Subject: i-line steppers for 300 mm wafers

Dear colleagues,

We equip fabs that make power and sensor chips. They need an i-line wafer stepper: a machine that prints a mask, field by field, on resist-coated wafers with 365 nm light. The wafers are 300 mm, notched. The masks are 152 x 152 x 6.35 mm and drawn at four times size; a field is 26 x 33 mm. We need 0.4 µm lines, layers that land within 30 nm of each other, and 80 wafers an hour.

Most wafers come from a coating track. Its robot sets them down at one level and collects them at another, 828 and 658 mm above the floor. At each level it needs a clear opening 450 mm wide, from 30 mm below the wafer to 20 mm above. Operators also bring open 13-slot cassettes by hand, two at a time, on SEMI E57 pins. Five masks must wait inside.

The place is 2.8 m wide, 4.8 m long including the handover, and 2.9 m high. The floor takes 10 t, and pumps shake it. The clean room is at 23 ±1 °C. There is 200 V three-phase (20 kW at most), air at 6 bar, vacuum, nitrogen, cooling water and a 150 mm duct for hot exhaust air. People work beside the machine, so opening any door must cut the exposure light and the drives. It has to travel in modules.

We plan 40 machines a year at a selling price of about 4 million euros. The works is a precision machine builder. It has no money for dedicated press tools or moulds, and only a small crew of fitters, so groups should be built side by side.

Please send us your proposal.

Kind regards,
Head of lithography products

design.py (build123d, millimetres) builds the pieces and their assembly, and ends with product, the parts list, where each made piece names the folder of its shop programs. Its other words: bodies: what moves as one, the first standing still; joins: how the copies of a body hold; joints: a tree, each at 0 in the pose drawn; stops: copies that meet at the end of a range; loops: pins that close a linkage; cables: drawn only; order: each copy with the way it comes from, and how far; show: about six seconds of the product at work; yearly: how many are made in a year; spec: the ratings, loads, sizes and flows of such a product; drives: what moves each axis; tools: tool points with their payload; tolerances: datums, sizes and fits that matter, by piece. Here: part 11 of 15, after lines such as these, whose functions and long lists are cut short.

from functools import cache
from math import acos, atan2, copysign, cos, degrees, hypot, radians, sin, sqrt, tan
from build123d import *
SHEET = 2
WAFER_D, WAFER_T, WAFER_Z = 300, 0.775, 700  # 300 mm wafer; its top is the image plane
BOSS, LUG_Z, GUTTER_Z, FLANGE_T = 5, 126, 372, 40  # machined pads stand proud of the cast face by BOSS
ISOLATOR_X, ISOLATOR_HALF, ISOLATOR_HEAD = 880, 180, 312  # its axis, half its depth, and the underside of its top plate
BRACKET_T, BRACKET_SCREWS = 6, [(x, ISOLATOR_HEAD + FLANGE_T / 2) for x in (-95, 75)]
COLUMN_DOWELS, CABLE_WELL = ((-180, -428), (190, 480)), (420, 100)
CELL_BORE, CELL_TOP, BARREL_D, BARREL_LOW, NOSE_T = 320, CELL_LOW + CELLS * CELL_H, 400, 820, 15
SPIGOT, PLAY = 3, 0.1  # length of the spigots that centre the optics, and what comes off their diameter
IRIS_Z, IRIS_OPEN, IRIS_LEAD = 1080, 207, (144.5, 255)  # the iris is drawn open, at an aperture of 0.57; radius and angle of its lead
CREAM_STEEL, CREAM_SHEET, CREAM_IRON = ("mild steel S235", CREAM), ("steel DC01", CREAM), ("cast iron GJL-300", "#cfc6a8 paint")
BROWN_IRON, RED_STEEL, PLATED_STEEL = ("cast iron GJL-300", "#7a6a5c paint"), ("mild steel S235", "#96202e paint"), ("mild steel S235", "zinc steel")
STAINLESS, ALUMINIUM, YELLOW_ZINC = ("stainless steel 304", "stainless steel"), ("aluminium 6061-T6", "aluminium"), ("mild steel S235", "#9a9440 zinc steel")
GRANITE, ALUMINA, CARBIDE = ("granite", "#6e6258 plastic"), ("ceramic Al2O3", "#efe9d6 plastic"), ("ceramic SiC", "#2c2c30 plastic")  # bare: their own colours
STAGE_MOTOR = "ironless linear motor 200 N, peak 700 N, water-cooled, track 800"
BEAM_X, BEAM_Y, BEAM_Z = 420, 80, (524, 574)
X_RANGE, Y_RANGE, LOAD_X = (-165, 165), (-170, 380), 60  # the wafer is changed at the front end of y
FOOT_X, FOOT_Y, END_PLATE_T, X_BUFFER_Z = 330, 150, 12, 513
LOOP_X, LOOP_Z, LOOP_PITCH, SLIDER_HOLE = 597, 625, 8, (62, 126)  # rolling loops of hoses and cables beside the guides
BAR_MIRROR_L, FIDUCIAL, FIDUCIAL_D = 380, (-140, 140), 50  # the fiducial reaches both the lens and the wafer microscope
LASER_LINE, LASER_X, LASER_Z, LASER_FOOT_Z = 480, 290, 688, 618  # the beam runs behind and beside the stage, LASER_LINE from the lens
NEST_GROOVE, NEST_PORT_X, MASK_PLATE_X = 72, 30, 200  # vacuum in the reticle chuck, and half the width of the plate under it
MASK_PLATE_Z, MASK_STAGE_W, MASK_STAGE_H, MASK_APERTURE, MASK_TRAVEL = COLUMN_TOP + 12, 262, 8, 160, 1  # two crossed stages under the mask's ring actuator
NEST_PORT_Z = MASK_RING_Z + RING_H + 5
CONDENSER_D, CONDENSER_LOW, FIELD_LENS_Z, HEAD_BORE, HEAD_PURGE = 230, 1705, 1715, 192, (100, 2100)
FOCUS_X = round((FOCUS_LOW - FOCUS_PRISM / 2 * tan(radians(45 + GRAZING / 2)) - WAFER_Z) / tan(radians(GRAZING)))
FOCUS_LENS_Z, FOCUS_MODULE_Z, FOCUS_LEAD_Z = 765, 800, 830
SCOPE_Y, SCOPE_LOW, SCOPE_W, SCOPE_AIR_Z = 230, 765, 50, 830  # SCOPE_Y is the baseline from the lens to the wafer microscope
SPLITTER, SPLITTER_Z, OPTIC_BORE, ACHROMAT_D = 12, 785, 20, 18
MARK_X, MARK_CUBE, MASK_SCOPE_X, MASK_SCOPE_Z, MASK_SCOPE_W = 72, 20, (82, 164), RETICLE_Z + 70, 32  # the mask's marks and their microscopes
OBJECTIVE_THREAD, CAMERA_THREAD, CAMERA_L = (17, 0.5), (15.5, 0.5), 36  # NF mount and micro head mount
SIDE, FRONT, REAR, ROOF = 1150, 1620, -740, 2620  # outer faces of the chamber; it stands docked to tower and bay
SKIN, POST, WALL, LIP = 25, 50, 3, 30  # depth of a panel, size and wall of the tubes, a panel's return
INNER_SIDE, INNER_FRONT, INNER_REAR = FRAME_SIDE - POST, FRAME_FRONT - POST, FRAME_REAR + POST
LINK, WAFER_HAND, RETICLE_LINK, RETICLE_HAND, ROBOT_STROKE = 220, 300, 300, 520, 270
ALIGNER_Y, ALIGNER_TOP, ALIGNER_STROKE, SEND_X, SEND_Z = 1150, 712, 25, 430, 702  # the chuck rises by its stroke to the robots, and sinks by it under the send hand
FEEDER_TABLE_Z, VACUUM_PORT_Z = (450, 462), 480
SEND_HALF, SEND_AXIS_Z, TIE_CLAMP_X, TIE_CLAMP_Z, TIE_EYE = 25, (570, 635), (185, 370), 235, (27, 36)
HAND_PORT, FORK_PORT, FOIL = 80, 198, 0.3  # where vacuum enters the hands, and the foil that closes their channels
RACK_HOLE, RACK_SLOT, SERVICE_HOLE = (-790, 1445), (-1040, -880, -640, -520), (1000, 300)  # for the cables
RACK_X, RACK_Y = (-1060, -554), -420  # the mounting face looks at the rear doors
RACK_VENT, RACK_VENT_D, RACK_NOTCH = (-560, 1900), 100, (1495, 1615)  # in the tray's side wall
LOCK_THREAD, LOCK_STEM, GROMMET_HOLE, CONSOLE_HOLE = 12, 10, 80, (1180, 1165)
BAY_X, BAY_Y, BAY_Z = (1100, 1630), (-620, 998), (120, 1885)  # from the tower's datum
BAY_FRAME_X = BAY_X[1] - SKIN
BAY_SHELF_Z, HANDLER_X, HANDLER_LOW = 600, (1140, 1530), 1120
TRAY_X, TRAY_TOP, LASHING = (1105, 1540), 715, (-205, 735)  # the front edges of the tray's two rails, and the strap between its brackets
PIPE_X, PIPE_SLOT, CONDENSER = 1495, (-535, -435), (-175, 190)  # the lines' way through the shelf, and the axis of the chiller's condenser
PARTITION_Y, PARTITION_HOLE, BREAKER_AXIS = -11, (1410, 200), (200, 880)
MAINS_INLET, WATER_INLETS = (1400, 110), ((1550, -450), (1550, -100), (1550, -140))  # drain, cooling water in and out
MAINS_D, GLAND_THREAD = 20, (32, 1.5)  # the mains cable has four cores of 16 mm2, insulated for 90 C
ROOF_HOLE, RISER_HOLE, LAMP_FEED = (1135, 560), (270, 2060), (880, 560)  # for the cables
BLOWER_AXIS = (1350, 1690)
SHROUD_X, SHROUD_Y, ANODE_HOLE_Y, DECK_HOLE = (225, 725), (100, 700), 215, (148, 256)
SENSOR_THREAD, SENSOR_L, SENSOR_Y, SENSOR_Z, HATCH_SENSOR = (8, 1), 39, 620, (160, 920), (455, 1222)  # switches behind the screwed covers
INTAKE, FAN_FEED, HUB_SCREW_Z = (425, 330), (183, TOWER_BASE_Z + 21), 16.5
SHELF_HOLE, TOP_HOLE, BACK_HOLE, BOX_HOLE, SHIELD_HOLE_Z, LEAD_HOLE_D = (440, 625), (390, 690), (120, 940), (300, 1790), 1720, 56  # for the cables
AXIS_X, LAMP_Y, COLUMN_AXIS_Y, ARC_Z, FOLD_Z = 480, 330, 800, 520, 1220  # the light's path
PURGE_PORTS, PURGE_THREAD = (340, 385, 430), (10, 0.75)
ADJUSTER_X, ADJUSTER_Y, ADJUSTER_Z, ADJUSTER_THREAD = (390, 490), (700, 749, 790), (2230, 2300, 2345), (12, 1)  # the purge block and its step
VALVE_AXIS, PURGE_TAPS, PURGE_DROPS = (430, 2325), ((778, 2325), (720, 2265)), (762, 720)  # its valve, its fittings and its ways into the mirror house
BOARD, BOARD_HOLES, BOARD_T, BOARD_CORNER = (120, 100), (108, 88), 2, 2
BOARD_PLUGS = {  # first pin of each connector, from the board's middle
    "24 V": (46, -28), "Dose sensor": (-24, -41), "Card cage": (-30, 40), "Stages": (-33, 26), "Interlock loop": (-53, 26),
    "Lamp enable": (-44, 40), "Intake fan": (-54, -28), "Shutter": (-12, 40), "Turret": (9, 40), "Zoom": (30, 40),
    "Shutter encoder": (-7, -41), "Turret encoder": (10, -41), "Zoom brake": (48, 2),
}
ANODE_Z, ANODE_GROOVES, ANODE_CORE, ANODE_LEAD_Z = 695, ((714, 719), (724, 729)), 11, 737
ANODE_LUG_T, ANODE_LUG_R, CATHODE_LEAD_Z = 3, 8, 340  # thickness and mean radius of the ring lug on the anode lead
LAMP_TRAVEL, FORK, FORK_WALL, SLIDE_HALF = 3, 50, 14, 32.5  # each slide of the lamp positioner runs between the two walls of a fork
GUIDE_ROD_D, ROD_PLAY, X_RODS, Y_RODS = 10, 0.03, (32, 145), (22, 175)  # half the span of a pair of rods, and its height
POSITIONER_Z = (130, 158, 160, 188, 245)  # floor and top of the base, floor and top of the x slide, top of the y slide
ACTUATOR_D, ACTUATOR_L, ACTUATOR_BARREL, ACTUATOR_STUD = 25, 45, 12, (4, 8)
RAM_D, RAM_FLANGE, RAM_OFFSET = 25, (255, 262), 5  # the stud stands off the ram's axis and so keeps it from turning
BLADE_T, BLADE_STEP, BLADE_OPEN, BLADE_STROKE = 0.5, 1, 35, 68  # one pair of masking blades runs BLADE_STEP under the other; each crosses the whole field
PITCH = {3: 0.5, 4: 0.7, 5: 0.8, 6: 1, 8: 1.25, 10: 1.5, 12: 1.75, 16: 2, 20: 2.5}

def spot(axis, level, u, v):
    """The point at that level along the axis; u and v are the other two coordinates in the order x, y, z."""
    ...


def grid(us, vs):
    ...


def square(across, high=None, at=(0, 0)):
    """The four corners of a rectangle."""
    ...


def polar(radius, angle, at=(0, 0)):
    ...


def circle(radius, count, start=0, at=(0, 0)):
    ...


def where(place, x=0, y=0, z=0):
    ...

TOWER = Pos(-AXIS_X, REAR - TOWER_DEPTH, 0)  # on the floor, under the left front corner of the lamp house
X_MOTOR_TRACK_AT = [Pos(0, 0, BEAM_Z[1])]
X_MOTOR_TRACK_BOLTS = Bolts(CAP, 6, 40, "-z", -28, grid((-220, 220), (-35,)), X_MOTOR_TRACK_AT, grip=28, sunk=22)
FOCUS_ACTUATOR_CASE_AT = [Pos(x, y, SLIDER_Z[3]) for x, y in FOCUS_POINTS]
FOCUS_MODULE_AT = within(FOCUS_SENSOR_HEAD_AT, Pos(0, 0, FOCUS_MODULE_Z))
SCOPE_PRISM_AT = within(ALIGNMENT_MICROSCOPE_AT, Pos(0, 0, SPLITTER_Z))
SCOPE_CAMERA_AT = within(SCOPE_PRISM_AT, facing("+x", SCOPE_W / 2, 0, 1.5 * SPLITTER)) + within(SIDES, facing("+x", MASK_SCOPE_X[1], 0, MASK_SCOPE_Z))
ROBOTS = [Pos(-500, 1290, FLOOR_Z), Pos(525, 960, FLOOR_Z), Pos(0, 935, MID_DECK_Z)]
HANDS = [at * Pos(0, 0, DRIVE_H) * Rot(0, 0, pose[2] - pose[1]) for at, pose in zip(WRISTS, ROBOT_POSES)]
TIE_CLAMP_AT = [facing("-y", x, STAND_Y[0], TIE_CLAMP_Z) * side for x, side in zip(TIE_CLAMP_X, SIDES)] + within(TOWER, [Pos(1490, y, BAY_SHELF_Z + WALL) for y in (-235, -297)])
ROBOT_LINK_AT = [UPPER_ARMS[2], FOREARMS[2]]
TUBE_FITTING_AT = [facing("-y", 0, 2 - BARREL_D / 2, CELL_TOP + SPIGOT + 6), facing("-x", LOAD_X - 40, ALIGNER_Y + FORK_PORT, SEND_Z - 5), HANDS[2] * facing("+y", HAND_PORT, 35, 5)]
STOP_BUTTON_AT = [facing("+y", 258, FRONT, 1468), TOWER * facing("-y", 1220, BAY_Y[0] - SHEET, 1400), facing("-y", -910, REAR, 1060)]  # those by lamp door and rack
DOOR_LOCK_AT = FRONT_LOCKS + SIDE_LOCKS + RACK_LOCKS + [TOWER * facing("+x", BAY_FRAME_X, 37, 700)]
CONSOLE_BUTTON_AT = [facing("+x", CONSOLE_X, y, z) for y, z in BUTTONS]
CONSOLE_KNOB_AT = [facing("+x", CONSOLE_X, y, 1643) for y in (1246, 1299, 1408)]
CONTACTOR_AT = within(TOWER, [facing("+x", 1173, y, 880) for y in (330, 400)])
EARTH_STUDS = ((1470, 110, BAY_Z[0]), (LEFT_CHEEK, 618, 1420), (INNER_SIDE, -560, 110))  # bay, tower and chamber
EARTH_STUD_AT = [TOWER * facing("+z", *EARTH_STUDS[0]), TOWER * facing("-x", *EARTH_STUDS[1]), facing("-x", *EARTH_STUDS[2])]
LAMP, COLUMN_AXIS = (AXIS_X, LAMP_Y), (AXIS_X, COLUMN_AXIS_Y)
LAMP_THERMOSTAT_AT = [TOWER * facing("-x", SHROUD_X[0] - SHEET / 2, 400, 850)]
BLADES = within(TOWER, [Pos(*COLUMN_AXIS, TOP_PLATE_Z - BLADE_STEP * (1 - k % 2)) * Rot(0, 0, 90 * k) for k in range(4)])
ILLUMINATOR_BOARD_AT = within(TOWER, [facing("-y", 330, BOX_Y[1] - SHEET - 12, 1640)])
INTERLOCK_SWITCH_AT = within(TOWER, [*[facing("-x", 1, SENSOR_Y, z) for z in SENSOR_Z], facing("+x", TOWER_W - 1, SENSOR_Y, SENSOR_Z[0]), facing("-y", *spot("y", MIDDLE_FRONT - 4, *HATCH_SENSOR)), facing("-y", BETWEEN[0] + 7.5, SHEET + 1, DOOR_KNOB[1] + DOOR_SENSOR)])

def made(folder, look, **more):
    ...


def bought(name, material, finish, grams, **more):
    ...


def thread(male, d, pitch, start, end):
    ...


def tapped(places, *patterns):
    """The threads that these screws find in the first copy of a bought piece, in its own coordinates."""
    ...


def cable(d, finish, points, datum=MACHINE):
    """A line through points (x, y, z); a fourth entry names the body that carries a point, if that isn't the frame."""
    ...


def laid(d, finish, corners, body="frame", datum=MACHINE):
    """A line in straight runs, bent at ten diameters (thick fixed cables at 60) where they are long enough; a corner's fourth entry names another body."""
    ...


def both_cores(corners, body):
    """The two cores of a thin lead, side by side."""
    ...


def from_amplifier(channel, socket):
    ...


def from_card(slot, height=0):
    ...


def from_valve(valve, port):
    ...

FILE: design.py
def dropped(row, lane, level):
    """Down through the rack's slot, and behind the bridge to a level."""
    x, y = RACK_SLOT[0] + 14 + 12 * lane, RACK_SLOT[2] + 12 + 14 * row
    return [(x, y, 1275), (x, y, 1135), (x, y - 76, 1030), (x, y - 76, level)]


def across(row, lane, level, x):
    """From the rack's slot along the back of the body to x."""
    drop = dropped(row, lane, level)
    return [*drop, (x, *drop[-1][1:])]


def plugged(connector):
    """The last points of a lead that ends in a connector of the illuminator board, from the tower's datum."""
    x, y = BOARD_PLUGS[connector]
    return [where(TOWER.inverse() * ILLUMINATOR_BOARD_AT[0], x + 2, y + rise, z) for rise, z in ((10, 30), (0, BOARD_T + 1))]


def rolling_loop(side, k):
    """Along the cradle's gutter, up in a half circle and back into the beam's service block."""
    x, y, low = side * (LOOP_X + LOOP_PITCH * (k - 2.5)), LOOP_PITCH * (2.5 - k), GUTTER_Z + 3.5
    turn = [(x, *polar((LOOP_Z - low) / 2 / cos(radians(22.5)), angle, (295, (LOOP_Z + low) / 2)), "stage y") for angle in (-67.5, -22.5, 22.5, 67.5)]
    return [(x, -590, 470), (x, -420, low), (x, 100, low), *turn, (x, y, LOOP_Z, "stage y"), (side * (BEAM_X + END_PLATE_T + 34), y, LOOP_Z, "stage y")]


def from_bay(k):
    """Past the lamp supply and through the service grommet."""
    x, z = polar(24, 36 * k, SERVICE_HOLE)
    return [(x, -980, z + 340), (x, -860, z), (x, -675, z)]


def from_chiller(k):
    """Through the partition and along the bay's floor, below all that is live."""
    x, z, floor = PARTITION_HOLE[0] + 12 * k - 18, PARTITION_HOLE[1], BAY_Z[0] + 4
    return [where(TOWER, *point) for point in ((x, -111, z), (x, 75, z), (1540 + 8 * k, 75, floor), (1540 + 8 * k, 760, floor))]


def through_riser(side):
    """From behind the connector plate into the riser, and down through the bay's roof."""
    return [(1092, RISER_HOLE[0] + 6 * side, 2025), *[(x, RISER_HOLE[0] + side, RISER_HOLE[1]) for x in (1091, 1099)], (ROOF_HOLE[0], RISER_HOLE[0] + side, RISER_HOLE[1]), (ROOF_HOLE[0], ROOF_HOLE[1] + side, 1990 + side), (ROOF_HOLE[0], ROOF_HOLE[1] + side, 1800)]


def lock_link(first, second, *between):
    """The safety chain from one door lock to the next."""
    ends = [[where(DOOR_LOCK_AT[k], z=z) for z in (-LOCK_STEM, -POST - 4, -POST - 22)] for k in (first, second)]
    return laid(4, YELLOW_LEAD, [*ends[0], *between, *ends[1][::-1]])


def switch_tail(k):
    """The first points of an interlock switch's lead, from the tower's datum."""
    return [where(TOWER.inverse() * INTERLOCK_SWITCH_AT[k], z=-SENSOR_L - z) for z in (5, 30)]


def down_well(side, k, level):
    """From a sensor amplifier through the bridge to a level beneath it."""
    x, y = polar(15, 90 * k, (side * (CABLE_WELL[0] - 10), CABLE_WELL[1]))
    return [(side * 450, 305, 1240 + 20 * k), (side * 450, 230, 1240 + 20 * k), (x, y, 1240 + 20 * k), (x, y, level)]


def onto_slider(k):
    """From the slider's valves up through its top."""
    x, y = polar(7, 60 * k, SLIDER_HOLE)
    return [(x - 30, y - 2, 575), (x - 30, y - 2, 585), (x, y, 606), (x, y, 632 + 3 * k)]


def through_links(count, offset):
    """Up the reticle robot's column, and through that many of its hollow drives and links."""
    x, y, z = where(ROBOTS[2], *offset)
    points = [(x + 130, y + 68, z + 47), (x + 60, y + 68, z + 47), (x, y + 60, z + 20), (x, y + 15, z + 20), (x, y, z + 80, "reticle column"), (x, y, z + 380, "reticle column")]
    for link, body in zip(ROBOT_LINK_AT[:count], ("reticle upper arm", "reticle forearm")):
        run = [(0, -20), (0, 7), (14, 15), (60, 11), (RETICLE_LINK - 45, -8), (RETICLE_LINK - 8, -11), (RETICLE_LINK, -6)]
        points += [(*where(link, along, offset[1], z), body) for along, z in run]
    return points


def coil(axis, start, end, centre, radius, first, last, grows=0):
    """The points of a spare length that is wound about the axis, from one angle to another; its radius grows on the way."""
    count = abs(last - first) // 45
    return [spot(axis, start + (end - start) * k / count, *polar(radius + grows * k / count, first + (last - first) * k / count, centre)) for k in range(count + 1)]


def tie(axis, level, centre, radius, *tail):
    """A cable tie round a bundle on the tower or the bay."""
    return cable(4, RED_LEAD, [*coil(axis, level - 2, level + 2, centre, radius, -90, 270), *tail], TOWER)


def shifted(points, x=0, y=0, z=0):
    return [(point[0] + x, point[1] + y, point[2] + z, *point[3:]) for point in points]


BLACK_LEAD, GREY_LEAD, EARTH_LEAD, BROWN_LEAD, YELLOW_LEAD = "black rubber", "#8e9094 plastic", "#7fae3a plastic", "#4a3028 plastic", "#d8c030 plastic"
WHITE_HOSE, BLUE_HOSE, GREEN_HOSE = "#ece8d8 plastic", "#3b6ea5 plastic", "#3f8f7a plastic"
RED_LEAD, TWO_CORES = "#c0303a plastic", ((-1, BROWN_LEAD), (1, "#2a4a90 plastic"))
LAMP_LEADS = [(195, 100, 1415), (165, 75, 1355), (105, 65, 1285), (50, 60, 1250)]
TO_IGNITER = [(110, 375, 200), (110, 300, 215), (120, 70, 400), (125, 44, 520), (125, 44, 600), (135, 110, 800), (140, 240, 960), (140, 243, 1060), (160, 225, 1330)]
ANODE_LUG_Z = ANODE_Z + ANODE_LUG_T / 2
ANODE_LUG = [(*at, ANODE_LUG_Z, "lamp") for at in (*circle(ANODE_LUG_R, 8, -90, LAMP), *[(AXIS_X, LAMP_Y - y) for y in (14, 26)])]
LAMP_ENDS = [[ANODE_LUG[-1], (AXIS_X, LAMP_Y - 70, ANODE_LUG_Z, "lamp"), *[(x, ANODE_HOLE_Y, ANODE_LEAD_Z) for x in (410, 260, 200)], (156, 250, 810), (162, 268, 960), (162, 268, 1060), (185, 240, 1330)], TO_IGNITER, shifted(TO_IGNITER, 18)]  # anode, cathode and ignition
LAMP_COIL, BAY_COIL, SMALL_COIL = (0, 1138), (10, 2118), (-70, 1943)
HARNESS = [(95, 400, 1765), (103, 400, 1850), (150, 395, 1915), (260, 380, 1965), (480, 350, 1998), (700, 330, 1998), (900, 320, 2030)]
TO_BOARD = [(440, 625, 1715), (440, 560, 1722), (340, 300, 1780), (305, 160, 1790), (305, 100, 1785), (320, 75, 1735)]
THROUGH_SHELF = [(*SHELF_HOLE, 1520), (*SHELF_HOLE, 1580), (440, 635, 1680), *TO_BOARD]
FROM_LAMP_HOUSE = [(126, 252, 975), (126, 252, 1050), (160, 235, 1330), (195, 180, 1415), (195, 143, 1436), (205, 125, 1445), (255, 133, 1490), (262, 136, 1740), (285, 140, 1785), (285, 100, 1785), (262, 75, 1730)]
ACTUATOR_LEADS = [  # from the lamp's axis
    [*[(FORK + ACTUATOR_L + x, 0, X_RODS[1]) for x in (0, 14)], (125, -40, 140), (80, -140, 130), (-60, -160, 130)],
    [*[(0, -FORK - ACTUATOR_L - y, Y_RODS[1], "lamp x") for y in (0, 14)], (-50, -145, 150)],
    [(0, RAM_OFFSET, POSITIONER_Z[3] - ACTUATOR_L, "lamp y"), (0, RAM_OFFSET, 138, "lamp y"), (0, -6, 128), (0, -16, 127.5), (0, -55, 127.5), (-8, -75, 127.5), (-70, -125, 130)],
]
FROM_POSITIONER = [(300, 150, 140), (108, 60, 300), (98, 48, 500), (98, 48, 620), (123, 220, 900)]
BAY_EARTH = (*EARTH_STUDS[0][:2], BAY_Z[0] + 8)
CONSOLE_CHAIN = sorted([where(at)[1:] for at in CONSOLE_BUTTON_AT + CONSOLE_KNOB_AT], key=lambda at: (-at[1], at[0]))
TO_CARD_CAGE = [(RACK_HOLE[0], y, RACK_HOLE[1] + rise) for y, rise in ((-340, 0), (-440, 0), (-490, 42))]
FROM_PURGE_BLOWER = [(-80, 160, 2340), (-90, 20, 2340), (-140, -220, 2250), (-160, -320, 2000), (-270, -260, 1760), (-320, -60, 1640), (-386, 170, 1460), (-386, 430, 1260)]
TO_ROBOT_CONTROLLER = [(760, 1220, 165), (780, 1110, 200)]
TO_RETICLE_ROBOT = [(950, 1110, 380), (990, 1160, 420), (1030, 1170, 560), (1030, 1170, 800), (1030, 1165, 1050), (1000, 1120, 1150), (900, 1030, 1120), (700, 960, 1045), (300, 1000, 1055)]
TOWER_CABLES = [
    # Lamp leads and earth, with their spare length coiled at the corner
    *[
        cable(13, BLACK_LEAD, [*inside, (195 + dx, 150, 1420 + dz), *shifted(LAMP_LEADS, dx, dz), *coil("y", 62 + dz, 30 + dz, LAMP_COIL, 98 + dx, 90, 765), (62, 45, 1235), (62, 96, 1235)], TOWER)
        for (dx, dz), inside in zip(circle(11, 3), LAMP_ENDS)
    ],
    cable(5, EARTH_LEAD, [(12, *EARTH_STUDS[1][1:]), (6, 560, 1450), (8, 440, 1478), (8, 160, 1478), (30, 85, 1470), (125, 85, 1450), (180, 75, 1405), *shifted(LAMP_LEADS[1:], y=-20), *coil("y", 14, 6, LAMP_COIL, 80, 90, 765), (62, 45, 1235), (62, 96, 1235)], TOWER),
    # Signal harness from the driver tray over the tower to the connector plate
    *[cable(11, GREY_LEAD, [(60, 400 + dy, 1690 + dz), *shifted(HARNESS, -dz / 2, dy, dz), (1052, 320 + dy / 3, 2020 + dz)], TOWER) for dy, dz in [(0, 0), *circle(20, 7)]],
    *[cable(10, GREY_LEAD, [(60, 325, 1690 + d), (90, 322, 1770), (98, 326, 1890 + d), (135, 245, 1926 + d), (225, 195, 1918 + d), (290 + d / 2, 175, 1850), (300, 150, 1795), (300 + d / 2, 118, 1790), (290 + d, 80, 1760), *plugged(plug)], TOWER) for d, plug in ((-11, "Lamp enable"), (0, "Card cage"), (11, "Card cage"))],
    cable(16, BLACK_LEAD, [(148, 15, 1745), (200, 45, 1770), (290, 80, 1778), (300, 118, 1778), (310, 190, 1800), (420, 230, 1900), (700, 230, 1950), (950, 225, 1985), (1052, 225, 2020)], TOWER),
    *[cable(12, BLACK_LEAD, [(300, 190 + dy, 1800), (420, 230 + dy, 1885 + dz), (700, 235 + dy, 1925 + dz), (950, 228 + dy, 1950 + dz), (1052, 225 + dy / 8, 2002 + dz / 3)], TOWER) for dy, dz in ((22, 0), (40, 12), (-20, -6))],
    # Purge gas from the needle valves along the harness to the driver tray, and on to the mirror house and the monitor
    laid(6, WHITE_HOSE, [*from_valve(7, 1), *across(2, 6, 215, SERVICE_HOLE[0]), *[spot("y", y, *SERVICE_HOLE) for y in (-675, -860)], *[where(TOWER, *point) for point in ((1400, 860, 180), (1150, 860, 180), (1150, 175, 400), (1150, 175, 790), (1128, 175, 790))]]),
    laid(6, WHITE_HOSE, [(1128, 165, 790), (1160, 165, 790), (1160, 165, 840), (1128, 165, 840)], datum=TOWER),
    laid(6, WHITE_HOSE, [(1128, 175, 840), (1150, 175, 840), (1135, ROOF_HOLE[1], 1060), *through_riser(0)[::-1], (1085, 320, 2035)], datum=TOWER),
    cable(6, WHITE_HOSE, [(1052, 320, 2040), *shifted(HARNESS[:1:-1], y=-20, z=26), (70, 350, 1870), (36, PURGE_PORTS[0], 1810), (36, PURGE_PORTS[0], 1776)], TOWER),
    *[laid(6, WHITE_HOSE, [(36, a, 1741), (36, a, 1730), (36, b, 1730), (36, b, 1741)], datum=TOWER) for a, b in zip(PURGE_PORTS, PURGE_PORTS[1:])],
    cable(6, WHITE_HOSE, [(36, 430, 1776), (40, 440, 1830), (100, 480, 1960), (120, 660, 2080), (115, 690, 2170), (150, 690, 2248), (250, 730, 2262), *[(ADJUSTER_X[0] - x, *PURGE_TAPS[0]) for x in (60, 30)]], TOWER),
    cable(6, WHITE_HOSE, [*[(ADJUSTER_X[0] - x, *PURGE_TAPS[1]) for x in (30, 50)], (305, 735, 2210), (297, 740, 2120), (297, 740, 2085)], TOWER),
    cable(6, WHITE_HOSE, [(36, 385, 1776), (45, 420, 1840), (150, 520, 1960), (200, 650, 2050), (262, 660, 2050), (280, 690, 2010)], TOWER),
    # Spare lengths tied to the bay's riser
    cable(14, BLACK_LEAD, [(1052, 225, 2285), (1020, 215, 2310), (1050, 120, 2345), *coil("x", 1066, 1036, BAY_COIL, 168, 90, 1440, -36), (1020, 215, 2130), (1052, 280, 2110)], TOWER),
    cable(9, BROWN_LEAD, [(1052, 225, 2195), (1025, 205, 2205), (1060, 130, 2235), *coil("x", 1076, 1086, (-45, 2150), 125, 90, 1170, -12), (1060, -30, 2295)], TOWER),
    cable(44, GREY_LEAD, [(1060, 5, 2306), (1060, -80, 2290)], TOWER),  # the boot on its plug
    cable(7, BLACK_LEAD, [(1052, 335, 2110), (1015, 320, 2090), (1005, 170, 2050), *coil("x", 1018, 1008, (30, 2145), 100, -90, -630), (1020, 130, 2335), (1060, 258, 2407), (1100, 280, 2420)], TOWER),
    *[cable(11, GREY_LEAD, [(1100, 130, 1800 + r), *coil("x", x, x, SMALL_COIL, r, 45, 180)], TOWER) for x, r in ((1090, 160), (1079, 152), (1090, 144), (1072, 138), (1084, 128))],
    cable(10, WHITE_HOSE, [(1100, 680, 2520), (1085, 660, 2450), (1085, 597, 2309), (1075, 490, 2260), (1035, 380, 2306), (1060, 304, 2415), (1100, 290, 2480)], TOWER),
    # Lashing strap between the bay's red brackets
    cable(9, GREY_LEAD, [(x - 3, *LASHING) for x in TRAY_X], TOWER),
    # Ties round the coils and the harness
    tie("x", 0, (42, 1046), 38, (-12, 34, 975), (-35, 26, 910), (-58, 20, 853)),
    tie("x", 15, (44, 1236), 38),
    tie("x", 480, (350, 1998), 29),
    tie("x", 900, (320, 2030), 29, (860, 290, 2080), (800, 280, 2110)),
    tie("x", 225, (195, 1918), 19, (240, 170, 1870)),
    tie("y", BAY_COIL[0], (1051, 2270), 32),
    tie("z", 2085, (1066, -136), 32),
    # The ring lug M10 that is crimped on the anode lead
    cable(ANODE_LUG_T, "copper", ANODE_LUG, TOWER),
    # Intake fan; lamp supply to igniter and lamp, and the earth of the positioner's ram
    cable(8, BLACK_LEAD, [(*spot("y", -80, *FAN_FEED), "lamp door"), (200, -120, 150, "lamp door"), (300, -110, 240, "lamp door"), (370, -48, 268, "lamp door")], TOWER),
    cable(10, WHITE_HOSE, [(170, 420, 275), (200, 400, 330), (380, 340, 345), (458, 330, CATHODE_LEAD_Z, "lamp")], TOWER),
    cable(5, EARTH_LEAD, [(240, 400, 200), (320, 370, 195), *[(AXIS_X - r, LAMP_Y, sum(RAM_FLANGE) / 2, "lamp") for r in (70, 40)]], TOWER),
    laid(20, BLACK_LEAD, [(1300, 705, 400), (1300, 800, 400), (1300, 880, 165), (1135, 880, 165), (1135, *LAMP_FEED), (830, *LAMP_FEED), (BACK_HOLE[0], 880, BACK_HOLE[1]), (BACK_HOLE[0], 560, BACK_HOLE[1]), (138, 270, BACK_HOLE[1]), (138, 270, 1100), (62, 230, 1235), (62, 151, 1235)], datum=TOWER),
    # Motors, sensors and switches of the illuminator
    *[cable(d, GREY_LEAD, [(523, 736, z), (470, 690, 1705), *TO_BOARD, *plugged(plug)], TOWER) for d, z, plug in ((6, 1680, "Turret"), (4, 1686, "Turret encoder"))],
    cable(4, GREY_LEAD, [(402, 775, 1874), (398, 720, 1876), *[(TOP_HOLE[0], TOP_HOLE[1] + 6, z) for z in (1860, 1780)], *TO_BOARD, *plugged("Dose sensor")], TOWER),
    *[cable(d, GREY_LEAD, [(600, 780, z), (560, 690, 1490), *THROUGH_SHELF, *plugged(plug)], TOWER) for d, z, plug in ((6, 1510, "Zoom"), (4, 1520, "Zoom brake"))],
    *[cable(d, GREY_LEAD, [(560, y, 1241), (520, 610, 1350), *THROUGH_SHELF, *plugged(plug)], TOWER) for d, y, plug in ((6, 580, "Shutter"), (4, 586, "Shutter encoder"))],
    cable(6, GREY_LEAD, [(417, 690, 1872), (400, 690, 1874), (*TOP_HOLE, 1860), (*TOP_HOLE, 1780), *TO_BOARD, *plugged("Stages")], TOWER),
    cable(4, GREY_LEAD, [*[where(TOWER.inverse() * LAMP_THERMOSTAT_AT[0], z=z) for z in (14, 50)], (150, 310, 930), *FROM_LAMP_HOUSE, *plugged("Interlock loop")], TOWER),
    laid(4, GREY_LEAD, [switch_tail(2)[0], switch_tail(0)[0]], datum=TOWER),
    laid(4, GREY_LEAD, [*switch_tail(0), (70, 600, 220), (30, 600, 260), (30, 600, 820), (70, 600, 860), *switch_tail(1)[::-1]], datum=TOWER),
    laid(4, GREY_LEAD, [*switch_tail(1), (70, 70, SENSOR_Z[1]), (55, 80, 700), *switch_tail(4)[::-1]], datum=TOWER),
    cable(4, GREY_LEAD, [*switch_tail(3), (330, 180, 1260), *FROM_LAMP_HOUSE[2:], *plugged("Interlock loop")], TOWER),
    cable(4, GREY_LEAD, [*switch_tail(4), (62, 100, 700), (75, 130, 850), (125, 220, 925), *FROM_LAMP_HOUSE, *plugged("Interlock loop")], TOWER),
    *[cable(4, GREY_LEAD, [*shifted(start, *LAMP), *shifted(FROM_POSITIONER, 4 - 4 * k), *FROM_LAMP_HOUSE, *plugged("Stages")], TOWER) for k, start in enumerate(ACTUATOR_LEADS)],
    cable(6, BLACK_LEAD, [*[(FAN_FEED[0] + x, y, FAN_FEED[1], "lamp door") for x, y in ((0, 0), (6, 18), (35, 30), (120, 32), (450, 32))], (735, 80, 145), (660, 140, 140), (420, 140, 135), (280, 125, 150), (118, 60, 300), (108, 48, 500), (108, 48, 620), (132, 220, 900), *FROM_LAMP_HOUSE, *plugged("Intake fan")], TOWER),
    cable(5, GREY_LEAD, [(320, 690, 1990), (322, 640, 1985), (335, 520, 1900), *TO_BOARD[2:], *plugged("Stages")], TOWER),
    cable(6, BLACK_LEAD, [(148, 15, 1732), (190, 50, 1745), (560, 60, 1740), (620, 100, 1649)], TOWER),
    cable(6, BLACK_LEAD, [(540, 100, 1600), (480, 85, 1600), *plugged("24 V")], TOWER),
    *[laid(4, GREY_LEAD, [(100, -110, 7), (112, -110, 7), (112, 5 - BLADE_STROKE, 7)], datum=at) for at in BLADES[:3]],
    # Refrigerant lines and the trim heater's lead
    *[
        laid(d, finish, [(1530, y, 1510), (1570, y, 1510), (1570, y, 1330 - 25 * k), (1570, lane, 1330 - 25 * k), (1570, lane, 1000), (PIPE_X, lane, 880), (PIPE_X, lane, z), (1350 + 25 * k, lane - 25 * k, z), (1350 + 25 * k, -478 + 6 * k, z)], datum=TOWER)
        for k, (d, finish, y, lane, z) in enumerate(((16, "copper", -215, -520, 400), (10, "copper", -185, -495, 340), (8, BLACK_LEAD, -155, -475, 280)))
    ],
    # Drain of the drip tray, and cooling water through the condenser
    laid(14, WHITE_HOSE, [(*WATER_INLETS[0], 150), (*WATER_INLETS[0], 360), *[(PIPE_X, WATER_INLETS[0][1], z) for z in (480, HANDLER_LOW - 55)]], datum=TOWER),
    *[laid(14, GREEN_HOSE, [(*WATER_INLETS[k], 150), (*WATER_INLETS[k], 460 - 25 * k), *[(1210 + 50 * k, CONDENSER[0], z) for z in (460 - 25 * k, CONDENSER[1] + 65)]], datum=TOWER) for k in (1, 2)],
    # Mains through the gland to the breaker; earth to the bay's stud, and from there to terminals, tower and chamber
    laid(MAINS_D, BLACK_LEAD, [(*MAINS_INLET, 105), (*MAINS_INLET, 1060), (1210, 200, 1060), (1210, 200, 958)], datum=TOWER),
    laid(6, EARTH_LEAD, [(1409, 110, 230), (1440, 110, 230), (1440, 110, 128), BAY_EARTH], datum=TOWER),
    laid(6, EARTH_LEAD, [BAY_EARTH, (1500, 160, 128), (1500, 250, 570), (1200, 590, 570), (1200, 590, 622)], datum=TOWER),
    laid(6, EARTH_LEAD, [BAY_EARTH, (1470, 200, 128), (1120, 860, 128), (1120, 860, 560), (1000, 860, 560), (820, 960, 560), (120, 960, 560), (120, 960, 1538), (34, 960, 1538), (34, 648, 1538), (34, 648, 1450), (12, 648, 1420), (12, *EARTH_STUDS[1][1:])], datum=TOWER),
    laid(6, EARTH_LEAD, [where(TOWER, *BAY_EARTH), (1040, -1560, 128), (1040, -1100, 640), *from_bay(0), (1067, -640, 110), where(EARTH_STUD_AT[2], z=8)]),
    # From the connector plate: the tower's interlock loop to the safety relay, the lamp's enable and power signals to its supply,
    # mains for the control box, and the tower's signals to the card cage
    laid(4, YELLOW_LEAD, [(1085, 320, 2005), *through_riser(3), (1135, 563, 1070), (1272, 563, 1070), (1272, 445, 800), (1250, 445, 750), (1250, 445, 698)], datum=TOWER),
    laid(6, GREY_LEAD, [(1085, 320, 2012), *through_riser(-3), (1135, 557, 1090), (1340, 557, 1090), (1340, 557, 515)], datum=TOWER),
    laid(12, BLACK_LEAD, [(1085, 225, 2020), *through_riser(-7), (1135, 553, 1060), (1260, 553, 1060), (1260, 500, 740), (1200, 500, 740), (1200, 500, 678)], datum=TOWER),
    laid(12, GREY_LEAD, [*[where(TOWER, *point) for point in [(1085, 320, 2020), *through_riser(7), (1135, 567, 1080), (1490, 600, 1080)]], *from_bay(7), *dropped(1, 9, 235)[::-1], *from_card(5, -60)[::-1]]),
    # Mains from the breaker to the loads of the bay
    cable(MAINS_D, BLACK_LEAD, [(1210, 200, 802), (1210, 215, 750), (1210, 240, 692)], TOWER),
    *[cable(12, BLACK_LEAD, [(1210, y - 30, 692), (1210, y - 15, 765), (1210, y, 838)], TOWER) for y in (330, 400)],
    cable(12, BLACK_LEAD, [(1210, 330, 922), (1250, 300, 960), (1300, 290, 880), (1300, 330, 600), (1300, 340, 515)], TOWER),
    cable(10, BLACK_LEAD, [(1200, 560, 678), (1210, 650, 730), (1230, 750, 850), (1220, 760, 1050), (1160, 740, 1200), (1160, 730, 1480), (1300, 720, 1578), (BLOWER_AXIS[0], 670, 1580), (BLOWER_AXIS[0], 638, 1580)], TOWER),

    cable(12, BLACK_LEAD, [(1200, 475, 678), (1215, 475, 725), (1300, 420, 740), (1340, 180, 700), (1360, 90, 260), *[(PARTITION_HOLE[0], y, PARTITION_HOLE[1] - 18) for y in (20, -40, -112)]], TOWER),
]
STAGE_CABLES = [
    # A rolling loop at each side: air, vacuum, y motor, x motor or signals, coolant out and back
    *[laid(6, WHITE_HOSE, [*from_valve(1 + k, 1 + s), *across(0, 4 + k - s, 480 + 8 * (k - s), rolling_loop(s, k)[0][0]), *rolling_loop(s, k)]) for s in (-1, 1) for k in (0, 1)],
    *[laid(7, WHITE_HOSE, [*start, *across(1, 6 + k - s, 464 + 8 * (k - s), rolling_loop(s, k)[0][0]), *rolling_loop(s, k)]) for s, k, start in ((1, 2, from_amplifier(1, 0)), (1, 3, from_amplifier(2, 0)), (-1, 2, from_amplifier(3, 0)), (-1, 3, from_card(5)))],
    *[laid(6, WHITE_HOSE, [*from_chiller(n), *from_bay(n + 1)[1:], (900, -665 - 7 * n, 440 + 8 * n), (rolling_loop(s, k)[0][0], -690, 440 + 8 * n), *rolling_loop(s, k)]) for n, (s, k) in enumerate(grid((-1, 1), (4, 5)))],
    # On the beam: twin tubes to the pads, lead and coolant to each y coil, and the limit switches of x
    *[laid(4, BLUE_HOSE, [(s * 438, t * 45, 600), (s * 438, t * 131, 600), (s * 438, t * 131, 542)], "stage y") for s, t in square(2)],
    *[laid(4, BLUE_HOSE, [(s * 438, t * 45, 608), (s * 438, t * 170, 608), (s * 430, t * 170, 497), (s * 393.4, t * 133.4, 497)], "stage y") for s, t in square(2)],
    *[laid(6, finish, [(s * x, -45, 630), (s * x, -102, 630), (s * x, -102, 572)], "stage y") for s in (-1, 1) for x, finish in ((444, BLACK_LEAD), (451, GREEN_HOSE), (458, GREEN_HOSE))],
    *[core for s in (-1, 1) for core in both_cores([(s * 436, -45, 618), (s * 436, -100, 618), (s * 327, -100, 600), (s * 327, -100, X_BUFFER_Z), (s * 327, -7.5, X_BUFFER_Z)], "stage y")],
    # Two loops on edge to the slider: air, vacuum and signals to its valves; lead and coolant to the x coil
    *[laid(6, finish, [(-454, 45, z + 80), (-454, 250, z + 80), (-300, 250, z), (-60, 250, z), (195, 250, z, "stage x"), (195, 123, z, "stage x"), (45, 123, z, "stage x")], "stage y") for z, finish in ((535, BLUE_HOSE), (543, WHITE_HOSE), (551, GREY_LEAD))],
    *[laid(6, finish, [(454, 45, z + 30), (454, 200, z + 30), (300, 200, z), (0, 200, z), (-260, 200, z, "stage x"), (-260, 72, z, "stage x"), (-110, 72, z, "stage x")], "stage y") for z, finish in ((584, BLACK_LEAD), (592, GREEN_HOSE), (600, GREEN_HOSE))],
    # On the slider: twin tubes to the pads
    laid(4, BLUE_HOSE, [(0, 130, 525), (0, 130, 497), (0, 96, 497)], "stage x"),
    *[laid(4, BLUE_HOSE, [(s * 36, 128, 525), (s * 36, 128, 497), (s * 110, 40, 497), (s * 110, -34, 497)], "stage x") for s in (-1, 1)],
    *[laid(4, BLUE_HOSE, [(s * 45, 116, 566), (s * 158, 116, 566), (s * 158, 87, 549), (s * 141, 87, 549)], "stage x") for s in (-1, 1)],
    *[laid(4, BLUE_HOSE, [(s * 18, 128, 525), (s * 18, 128, 497), (s * 50, 60, 497), (s * 50, -140, 497), (s * 90, -140, 549), (s * 158, -130, 549), (s * 158, -87, 549), (s * 141, -87, 549)], "stage x") for s in (-1, 1)],
    # Focus actuators, pin cylinder, ring actuator, chuck and dose sensor
    *both_cores([*onto_slider(3), (40, 110, 640), (14.5, 110, 640)], "stage x"),
    *[core for k, at in zip((4, 5), FOCUS_ACTUATOR_CASE_AT[1:]) for core in both_cores([*onto_slider(k), where(at, 0, 55, 14), where(at, 0, 14.5, 14)], "stage x")],
    laid(4, BLUE_HOSE, [*onto_slider(2), (30, 80, 634), (0, 50, 634), (0, 15, 634)], "stage x"),
    *both_cores([*onto_slider(1), (192, 70, 635), (192, 20, 677, "levelling table"), (128.5, 20, 677, "levelling table")], "stage x"),
    laid(4, WHITE_HOSE, [*onto_slider(0), (90, 118, 634), (200, 50, 634), (200, 0, 690, "wafer chuck"), (WAFER_D / 2 + 1, 0, 690, "wafer chuck")], "stage x"),
    *both_cores([*[(x, y, 678, "levelling table") for x, y in (polar(FIDUCIAL_D / 2, 90, FIDUCIAL), (FIDUCIAL[0], 215))], (-150, 195, 600), (-90, 130, 552), (-45, 130, 552)], "stage x"),
]
BODY_CABLES = [
    # The purge blower's air to the wafer microscope and the head's mirror, and the body's sensor lines
    cable(45, WHITE_HOSE, [*FROM_PURGE_BLOWER, (-385, 610, 1225), (-340, 686, 1155), (-100, 680, 1135), (90, 680, 1120), (143, 680, 1040), (125, 680, 840), (106, 650, 760), (50, 480, 790), (0, 350, SCOPE_AIR_Z), (0, SCOPE_Y + SCOPE_W / 2, SCOPE_AIR_Z)]),
    cable(16, BROWN_LEAD, [(200, 652, 1010), (270, 672, 1050), (450, 665, 965), (700, 665, 945), (900, 665, 965), (1010, 665, 880), (1050, 660, 600), (1028, 648, 485)]),
    cable(14, BLACK_LEAD, [(-470, 555, 1260), (-460, 640, 1240), (-440, 668, 1130), (-440, 668, 880), (-700, 668, 720), (-790, 668, 460), (-990, 668, 425), (-992, 648, 450)]),
    *[cable(7, BROWN_LEAD, [(x, 500, 1460), (0.9 * x, 480, 1530), (0.6 * x, 300, 1560), (s * 240, -150, 1570), (s * 170, -200, 1630), (s * 190, -100, 1640), (s * 207, -20, MASK_SCOPE_Z), where(at, z=CAMERA_L)]) for x, s, at in zip((460, -520), (1, -1), SCOPE_CAMERA_AT[1:])],
    cable(32, WHITE_HOSE, [(150, 330, 2330), (220, 335, 2290), (330, 320, 2225), (370, 230, 2150), (280, 110, 2110), (160, *HEAD_PURGE), (90, *HEAD_PURGE)]),
    *[cable(5, RED_LEAD, [(410 + d, 490, 1460), (385 + d, 475, 1535 + d), (276, 300, 1570 + d), (240, -150, 1580 + d), (170, -200, 1638 + d), (190, -100, 1647 + d), (205, -20, MASK_SCOPE_Z + 4), where(SCOPE_CAMERA_AT[1], z=CAMERA_L)]) for d in (0, 10)],
    cable(8, GREY_LEAD, [(314, 360, 2140), (400, 420, 2150), (455, 470, 2110), (455, 490, 2060)]),
    # Card cage to both sensor amplifiers, and these to interferometers, focus heads, microscope and reticle stage
    laid(10, GREY_LEAD, [*from_card(9, -60)[:2], (-500, -640, 1560), (-500, -520, 1500), (-535, -380, 1450), (-570, 200, 1350), (-570, 305, 1350)]),
    laid(10, GREY_LEAD, [*from_card(9, -100)[:2], (-500, -640, 1520), (-500, -560, 1172), (580, -560, 1172), (580, 130, 1172), (530, 220, 1350), (530, 305, 1350)]),
    laid(5, GREY_LEAD, [*down_well(-1, 3, 835), (-400, -420, 835), (-110, -455, 835), (-110, -455, 700), (-35, -455, 700)]),
    laid(5, GREY_LEAD, [*down_well(-1, 2, 800), (-455, 100, 700), (-455, 35, 700)]),
    laid(5, GREY_LEAD, [*down_well(-1, 1, 800), (-455, 180, 700), (-455, 265, 700)]),
    *[laid(5, GREY_LEAD, [*down_well(s, 0, FOCUS_LEAD_Z), (s * 380, 0, FOCUS_LEAD_Z), (s * FOCUS_X, 0, FOCUS_LEAD_Z), where(at, z=20)]) for s, at in zip((1, -1), FOCUS_MODULE_AT)],
    laid(6, GREY_LEAD, [*down_well(1, 1, SPLITTER_Z + 1.5 * SPLITTER), *[where(SCOPE_CAMERA_AT[0], z=z) for z in (375, CAMERA_L)]]),
    *[
        laid(4, GREY_LEAD, [(x, 330, 1460), (x, 330, MASK_PLATE_Z + z), (-220, y, MASK_PLATE_Z + z), (end, y, MASK_PLATE_Z + z, body)])
        for x, end, y, z, body in ((-438, -131, 123, 4, "frame"), (-450, -131, 80, 12, "reticle x"), (-462, -124, 40, 21, "reticle y"))
    ],
    # Light guide from the alignment lamp to the wafer microscope
    laid(7, BLACK_LEAD, [(-212, 535, 1620), (-300, 535, 1620), (-330, 380, 1600), (-480, 200, 1540), (-435, 75, 1400), (-435, 75, 815), *[where(SCOPE_PRISM_AT[0], x, 0, SPLITTER / 2) for x in (-300, -10)]]),
    # The head's junction box, and from there the purge blower, the alignment lamp and the second vibration sensor
    laid(10, GREY_LEAD, [(540, 330, 1460), (540, 330, 1900), (540, 240, 2060), (280, 240, 2110), (280, 300, 2110)]),
    laid(6, BLACK_LEAD, [(200, 300, 2150), (200, 200, 2150), (130, 200, 2280), (60, 200, 2280)]),
    laid(5, BLACK_LEAD, [(170, 428, 2110), (170, 460, 2110), (150, 460, 2029), (-185, 460, 2029), (-185, 533, 2029), (-185, 533, 1950)]),
    laid(5, GREY_LEAD, [(190, 428, 2110), (190, 475, 2110), (170, 475, 2035), (-400, 475, 2035)]),
    # Laser and limit switches
    laid(8, GREY_LEAD, [*from_card(4), *across(3, 11, LASER_Z, 545), (545, -LASER_LINE, LASER_Z), (LASER_X + 175, -LASER_LINE, LASER_Z)]),
    laid(4, GREY_LEAD, [*from_card(3), *across(3, 10, 505, -385), (-385, -361, 505)]),
    laid(4, GREY_LEAD, [*from_card(3, -60), *across(3, 9, 364, -437), (-437, 625, 364), (-385, 625, 505), (-385, 571, 505)]),
    laid(4, GREY_LEAD, [(-365, -361, 505), (-365, -395, 505), (-300, -395, 492), (300, -395, 492), (365, -395, 505), (365, -361, 505)]),
    laid(4, GREY_LEAD, [(-365, 571, 505), (-365, 620, 505), (-230, 620, 505), (-180, 620, 450), (180, 620, 450), (230, 620, 505), (365, 620, 505), (365, 571, 505)]),
    # Air and voice coil current to the four isolators
    *[laid(6, BLUE_HOSE, [*from_valve(0, k), *across(2, k, 265 + 7 * k, 992)[: 4 + (s > 0)], (s * 992, t * 170, 265 + 7 * k), (s * 992, t * 170, 450), (s * 992, t * 292, 450)]) for k, (s, t) in enumerate(square(2))],
    *[laid(8, BLACK_LEAD, [*shifted(from_amplifier(0, k // 2), 9 * (k % 2) - 4.5), *across(3, k, 295 + 9 * k, 1035)[: 4 + (s > 0)], (s * 1028, t * 170, 295 + 9 * k), (s * 1028, t * 170, 485), (s * 1028, t * 292, 485)]) for k, (s, t) in enumerate(square(2))],
    # Air, vacuum and nitrogen from the fab's inlet to the valve island; vacuum to the reticle chuck, nitrogen to the lens
    *[laid(6, BLUE_HOSE, [(34 - INNER_SIDE, 16 * k - 170, 123), (-975, 16 * k - 170, 123), (-975, 16 * k - 170, 240 + 8 * k), *dropped(1, k, 240 + 8 * k)[::-1], (12 * k - 1020, -614, 1470), (12 * k - 1020, -435, 1470), (12 * k - 1020, -435, 1405)]) for k in range(3)],
    laid(4, GREY_LEAD, [(30 - INNER_SIDE, -118, 115), (-975, -118, 115), (-975, -118, 228), *dropped(0, 2, 228)[::-1], *from_card(1, -60)[::-1]]),
    *[laid(4, WHITE_HOSE, [*from_valve(6, 2 + s), *shifted([(-790, -570, 1432), (-790, -125, 1432), (-420, -125, NEST_PORT_Z), (210, -140, NEST_PORT_Z)], 5 * s, -3 * s), (210 + 5 * s, s * NEST_GROOVE, NEST_PORT_Z), (87, s * NEST_GROOVE, NEST_PORT_Z, "reticle chuck")]) for s in (-1, 1)],
    laid(4, WHITE_HOSE, [*from_valve(7, 0), (-640, -645, 1450), (-570, -645, 1506), (-480, -645, 1506), (0, -560, 1440), (0, -300, CELL_TOP + SPIGOT + 6), where(TUBE_FITTING_AT[0], z=2)]),
    # The iris's lead, and the rack's warm air to the return duct
    laid(4, GREY_LEAD, [*from_card(9, -80)[:2], (-500, -645, 1540), (-15, -560, 1430), (-15, -340, 1445), (-30, -240, 1470), *[(*polar(*IRIS_LEAD), z) for z in (1470, CELL_TOP + 16, IRIS_Z + 6)]]),
    laid(RACK_VENT_D, WHITE_HOSE, [(RACK_X[1] + 8, *RACK_VENT), (966, *RACK_VENT), (966, RACK_VENT[0], 1386), (966, REAR - 40, 1386)]),
    # Mains from the bay to the servo amplifier, the robot controller and the control supplies; links within the rack
    laid(12, BLACK_LEAD, [(730, -1330, 922), (730, -1330, 990), (900, -1250, 990), *from_bay(6), *dropped(0, 0, 280)[::-1], *from_amplifier(0, 2)[::-1]]),
    laid(10, BLACK_LEAD, [(730, -1350, 922), (730, -1350, 1005), (920, -1270, 1005), *from_bay(8), (1010, 700, 277), (960, 760, 320), (960, 836, 320)]),
    laid(10, BLACK_LEAD, [(730, -1220, 678), (730, -1220, 770), (880, -1160, 770), *from_bay(5), *dropped(0, 1, 295)[::-1], *from_card(0)[::-1]]),
    laid(8, BLACK_LEAD, [(-610, -440, 1753), (-610, -440, 1810)]),
    laid(8, BLACK_LEAD, [(-610, -440, 1487), (-610, -440, 1409)]),
    laid(6, BROWN_LEAD, [(-660, -440, 1810), (-660, -440, 1753)]),
    laid(6, BROWN_LEAD, [(-730, -440, 1360), (-790, -440, 1360)]),
    laid(8, GREY_LEAD, [(-900, -435, 1487), (-900, -435, 1405)]),
    *[laid(6, GREY_LEAD, [*from_card(2 * k, 100)[:2], *from_amplifier(k, 1)[1::-1]]) for k in (1, 2, 3)],
    laid(7, GREY_LEAD, [*from_card(1), *dropped(1, 3, 200), (-990, 712, 200), (-880, 712, 138), (770, 712, 138), (770, 760, 320), (770, 836, 320)]),
    # Rubber transport strap between the red eyes of the slide stand
    cable(16, BLACK_LEAD, [where(at, TIE_EYE[0] - 3, 0, TIE_EYE[1]) for at in TIE_CLAMP_AT[:2]]),
    # Robot controller to robots, aligner and send axis
    cable(12, BLACK_LEAD, [(690, 1110, 200), (685, 1165, 240), (670, 1175, 370), *coil("y", 1172, 1140, (600, 450), 62, 0, 900), (545, 1120, 330), (590, 1070, 230), (615, 1000, 200), (600, 965, 200), (567, 960, 200)]),
    cable(12, BLACK_LEAD, [(800, 1110, 200), (780, 1230, 160), (650, 1340, 145), (300, 1370, 145), (0, 1370, 145), (-300, 1310, 160), (-400, 1290, 200), (-458, 1290, 200)]),
    cable(12, BLACK_LEAD, [*TO_RETICLE_ROBOT, (100, 1005, 1060), (-30, 1005, 1064), (-65, 990, 1064), (-65, 965, 1064)]),
    cable(6, BLACK_LEAD, [(-70, 965, 1240), (-62, 1000, 1240), (-10, 1020, 1200), (22, 1020, 1080), (20, 995, 1043), (15, 955, 1043), (15, 935, 1100, "reticle column"), (15, 935, 1416, "reticle column")]),
    *[
        cable(2, finish, shifted([*shifted(TO_RETICLE_ROBOT, 4 * s, z=9), *through_links(k + 1, (0, 3 * s))[:-3], (*where(ROBOT_LINK_AT[k], RETICLE_LINK - 26, 3 * s, 8), body)], side, z=side))
        for k, s, body in ((0, -1, "reticle upper arm"), (1, 1, "reticle forearm"))
        for side, finish in TWO_CORES
    ],
    cable(8, BLACK_LEAD, [(85, 1140, 470), (98, 1122, 452), (112, 1088, 478), (114, 1050, 498), (100, 1018, 440), (80, 1012, 190), (200, 1012, 150), (380, 1030, 150), (420, 1190, 150), *TO_ROBOT_CONTROLLER]),
    cable(5, GREY_LEAD, [(-135, 1150, 600), (-165, 1175, 580), (-165, 1200, 400), (-120, 1300, 175), (0, 1345, 145), (600, 1320, 145), *TO_ROBOT_CONTROLLER]),
    cable(5, GREY_LEAD, [(-200, 1105, 500), (-195, 1165, 485), (-180, 1210, 390), (-130, 1308, 178), (0, 1353, 145), (600, 1328, 145), *TO_ROBOT_CONTROLLER]),
    cable(10, BLACK_LEAD, [(SEND_X + SEND_HALF, 1400, 582), (490, 1400, 540), (510, 1380, 220), (650, 1300, 165), *TO_ROBOT_CONTROLLER]),
    # Vacuum to both wafer robots, the aligner, the send hand and the reticle hand
    laid(4, WHITE_HOSE, [*from_valve(3, 0), *dropped(1, 4, 200), (-965, 1040, 200), (-965, 1040, VACUUM_PORT_Z), (-660, 1040, VACUUM_PORT_Z)]),
    laid(4, WHITE_HOSE, [(-610, 1090, VACUUM_PORT_Z), (-610, 1190, VACUUM_PORT_Z), (-610, 1190, 200), (-610, 1290, 200), (-542, 1290, 200)]),
    laid(4, WHITE_HOSE, [*from_valve(3, 1), *dropped(1, 5, 185), (-966, 685, 160), (-860, 685, 134), (525, 685, 134), (525, 840, 200), (525, 918, 200)]),
    laid(4, WHITE_HOSE, [*from_valve(4, 0), *dropped(2, 4, 195), (-972, 699, 170), (-860, 699, 134), (LOAD_X, 699, 134), (LOAD_X, 1010, 134), (LOAD_X, 1010, 470), (85, 1020, 495), (85, 1090, 495), (85, 1090, 435), (LOAD_X, ALIGNER_Y, 435), (LOAD_X, ALIGNER_Y, 470)]),
    laid(4, WHITE_HOSE, [*from_valve(4, 1), *dropped(2, 5, 190), (-966, 692, 165), (-860, 692, 134), (SEND_X, 692, 134), (SEND_X, 692, SEND_AXIS_Z[0])]),
    laid(4, WHITE_HOSE, [(SEND_X - 28, 1470, SEND_Z - 15), (-40, 1430, SEND_Z - 15), where(TUBE_FITTING_AT[1], z=60), where(TUBE_FITTING_AT[1], z=2)], "send hand"),
    cable(4, WHITE_HOSE, [*from_valve(5, 3), (-820, -560, 1445), (-803, -440, 1445), (-803, -340, 1445), (-700, 500, 1260), (-500, 780, 1215), (100, 815, 1060), (200, 930, 1074), *through_links(2, (0, 0)), *[(*where(HANDS[2], *point), "reticle hand") for point in ((0, 0, -10), (0, 0, 10), (8, 14, 20), (50, 85, 10), (HAND_PORT, 70, 5), (HAND_PORT, 55, 5), (HAND_PORT, 37, 5))]]),
    # Safety chain from the three stop buttons through the door locks to the relay in the bay, which feeds the contactors' coils
    laid(4, YELLOW_LEAD, [*[where(STOP_BUTTON_AT[0], -6, 6, z) for z in (-44, -97)], *[where(DOOR_LOCK_AT[3], z=z) for z in (-POST - 22, -POST - 4, -LOCK_STEM)]]),
    *[laid(4, YELLOW_LEAD, [*[where(TOWER, 1236, 415 + 10 * k, z) for z in (698, 730)], *[where(at, 0, y, 66) for y in (-85, -41)]]) for k, at in enumerate(CONTACTOR_AT)],
    laid(4, YELLOW_LEAD, [*[where(TOWER.inverse() * STOP_BUTTON_AT[1], z=z) for z in (-44, -62)], (1520, -560, 1400), (1520, -560, 222), (1520, -45, 222), *[(PARTITION_HOLE[0], y, 222) for y in (-45, 45)], (1310, 60, 222), (1310, 60, 782), (1310, 415, 782), (1250, 415, 750), (1250, 415, 698)], datum=TOWER),
    laid(4, YELLOW_LEAD, [*[where(STOP_BUTTON_AT[2], z=z) for z in (-44, -80)], (-1040, -660, 1100), (-1040, 80, 1100), *[where(DOOR_LOCK_AT[5], z=-z) for z in (POST + 35, POST + 4, LOCK_STEM)]]),
    lock_link(3, 0, (705, 1523, 1710), (705, 1523, 1260)),
    lock_link(0, 4, (1053, 1523, 1243)),
    lock_link(0, 1, (690, 1523, 1210), (455, 1523, 1210), (455, 1523, 724), (90, 1523, 724)),
    lock_link(1, 2),
    lock_link(2, 5, (-455, 1523, 698), (-455, 1523, 1243), (-1053, 1523, 1243)),
    lock_link(5, 6, (-1068, -643, 1243), (-1068, -643, 2065)),
    lock_link(6, 7),
    laid(4, YELLOW_LEAD, [*[where(DOOR_LOCK_AT[4], z=-z) for z in (LOCK_STEM, POST + 4, POST + 22)], (1061, -659, 1243), (1061, -659, 286), *from_bay(9)[::-1], (790, -1305, 745), where(TOWER, 1250, 435, 698)]),
    laid(4, YELLOW_LEAD, [(BAY_FRAME_X - LOCK_STEM, 37, 700), (1500, 37, 700), (1500, 425, 560), (1250, 425, 560), (1250, 425, 602)], datum=TOWER),
    # Air and vacuum to the gauges
    *[laid(4, WHITE_HOSE, [*from_valve(k + 1, 3), *across(1, 7 + k, 862 + 8 * k, x), (x, REAR + 22, 862 + 8 * k)]) for k, x in enumerate((-501, -431))],
    # The stop button's signal contact, and the status display
    cable(6, GREY_LEAD, [(258, 1575, 1468), (230, 1520, 1450), (-500, 1450, 1400), (-900, 1300, 1400), (-850, 0, 1440), *TO_CARD_CAGE]),
    cable(5, GREY_LEAD, [(-622, 1560, 1445), (-680, 1480, 1420), (-910, 1300, 1410), (-860, 0, 1440), *TO_CARD_CAGE]),
    # Console
    cable(5, GREY_LEAD, [(SIDE + 11, 923, 1643), (SIDE + 7, 918, 1625), (SIDE + 9, 903, 1590), (SIDE + 10, 903, 1540), (SIDE + 10, 903, 1350), (SIDE + 10, 906, 1300), (SIDE + 15, 960, 1230), (SIDE + 15, 1010, 1210)]),
    *[cable(3, GREY_LEAD, [(SIDE + 11, *a), (SIDE + 5, (a[0] + b[0]) / 2, (a[1] + b[1]) / 2), (SIDE + 11, *b)]) for a, b in zip(CONSOLE_CHAIN, CONSOLE_CHAIN[1:])],
    laid(3, GREY_LEAD, [(SIDE + 11, *CONSOLE_CHAIN[-1]), (SIDE + 6, 1500, 1465), (SIDE + 10, 1500, 1290), (SIDE + 15, 1400, 1225), (SIDE + 15, 1345, 1225)]),
    laid(8, GREY_LEAD, [(SIDE + SHEET, *CONSOLE_HOLE), (1050, *CONSOLE_HOLE), (1050, 1130, 1290), (1040, -600, 1290), (-400, -600, 1540), (-500, -655, 1590), *from_card(9, -30)[1::-1]]),
    *[cable(6, BLACK_LEAD, [(SIDE + 15, y, z), (SIDE + 15, y - 30, 1280), (SIDE + 15, y - 70, 1240)]) for y, z in ((1150, 1322), (1400, 1330))],
    cable(6, WHITE_HOSE, [(SIDE + 30, 1330, 1220), (SIDE + 55, 1280, 1228), (SIDE + 50, 1020, 1225), (SIDE + 50, 965, 1170), (SIDE + 50, 955, 1088)]),
]

product = {
    "name": "i-line wafer stepper, 300 mm",
    "yearly": 40,
    "pieces": {
        "Levelling wedge": bought("levelling wedge 200 x 160 x 96, 8000 kg", "cast iron", "#8c8672 paint", 17000),
        "Base frame": made("base_frame", CREAM_IRON),
        "Isolator": bought("active air isolator 360 x 360 x 352, 2000 kg at 5 bar, with servo valves and voice coils", "steel", "#8f8d86 paint", 75000, threads=[hole for x, z in BRACKET_SCREWS for s in (-1, 1) for hole in thread(False, 8, PITCH[8], (x, s * ISOLATOR_HALF, z), (x, s * (ISOLATOR_HALF - 21), z))]),
        "Isolator bracket": made("isolator_bracket", ("mild steel S235", "#8794a2 paint")),
        "Transport lock": made("transport_lock", RED_STEEL),
        "Stage cradle": made("stage_cradle", CREAM_IRON),
        "Base cover": made("base_cover", STAINLESS),
        "Port plate": made("port_plate", ("steel DC01", "#aab1bb paint")),
        "Stage slab": made("stage_slab", GRANITE),
        "Y guide": made("y_guide", GRANITE),
        "Granite insert": bought("bond-in threaded insert M6, 10 x 20, stainless", "stainless steel", "stainless steel", 8, threads=thread(False, 6, 1, (0, 0, 0), (0, 0, -14))),
        "Motor track": bought(STAGE_MOTOR, "steel and NdFeB magnet", "nickel", 14000, threads=tapped(X_MOTOR_TRACK_AT, X_MOTOR_TRACK_BOLTS)),
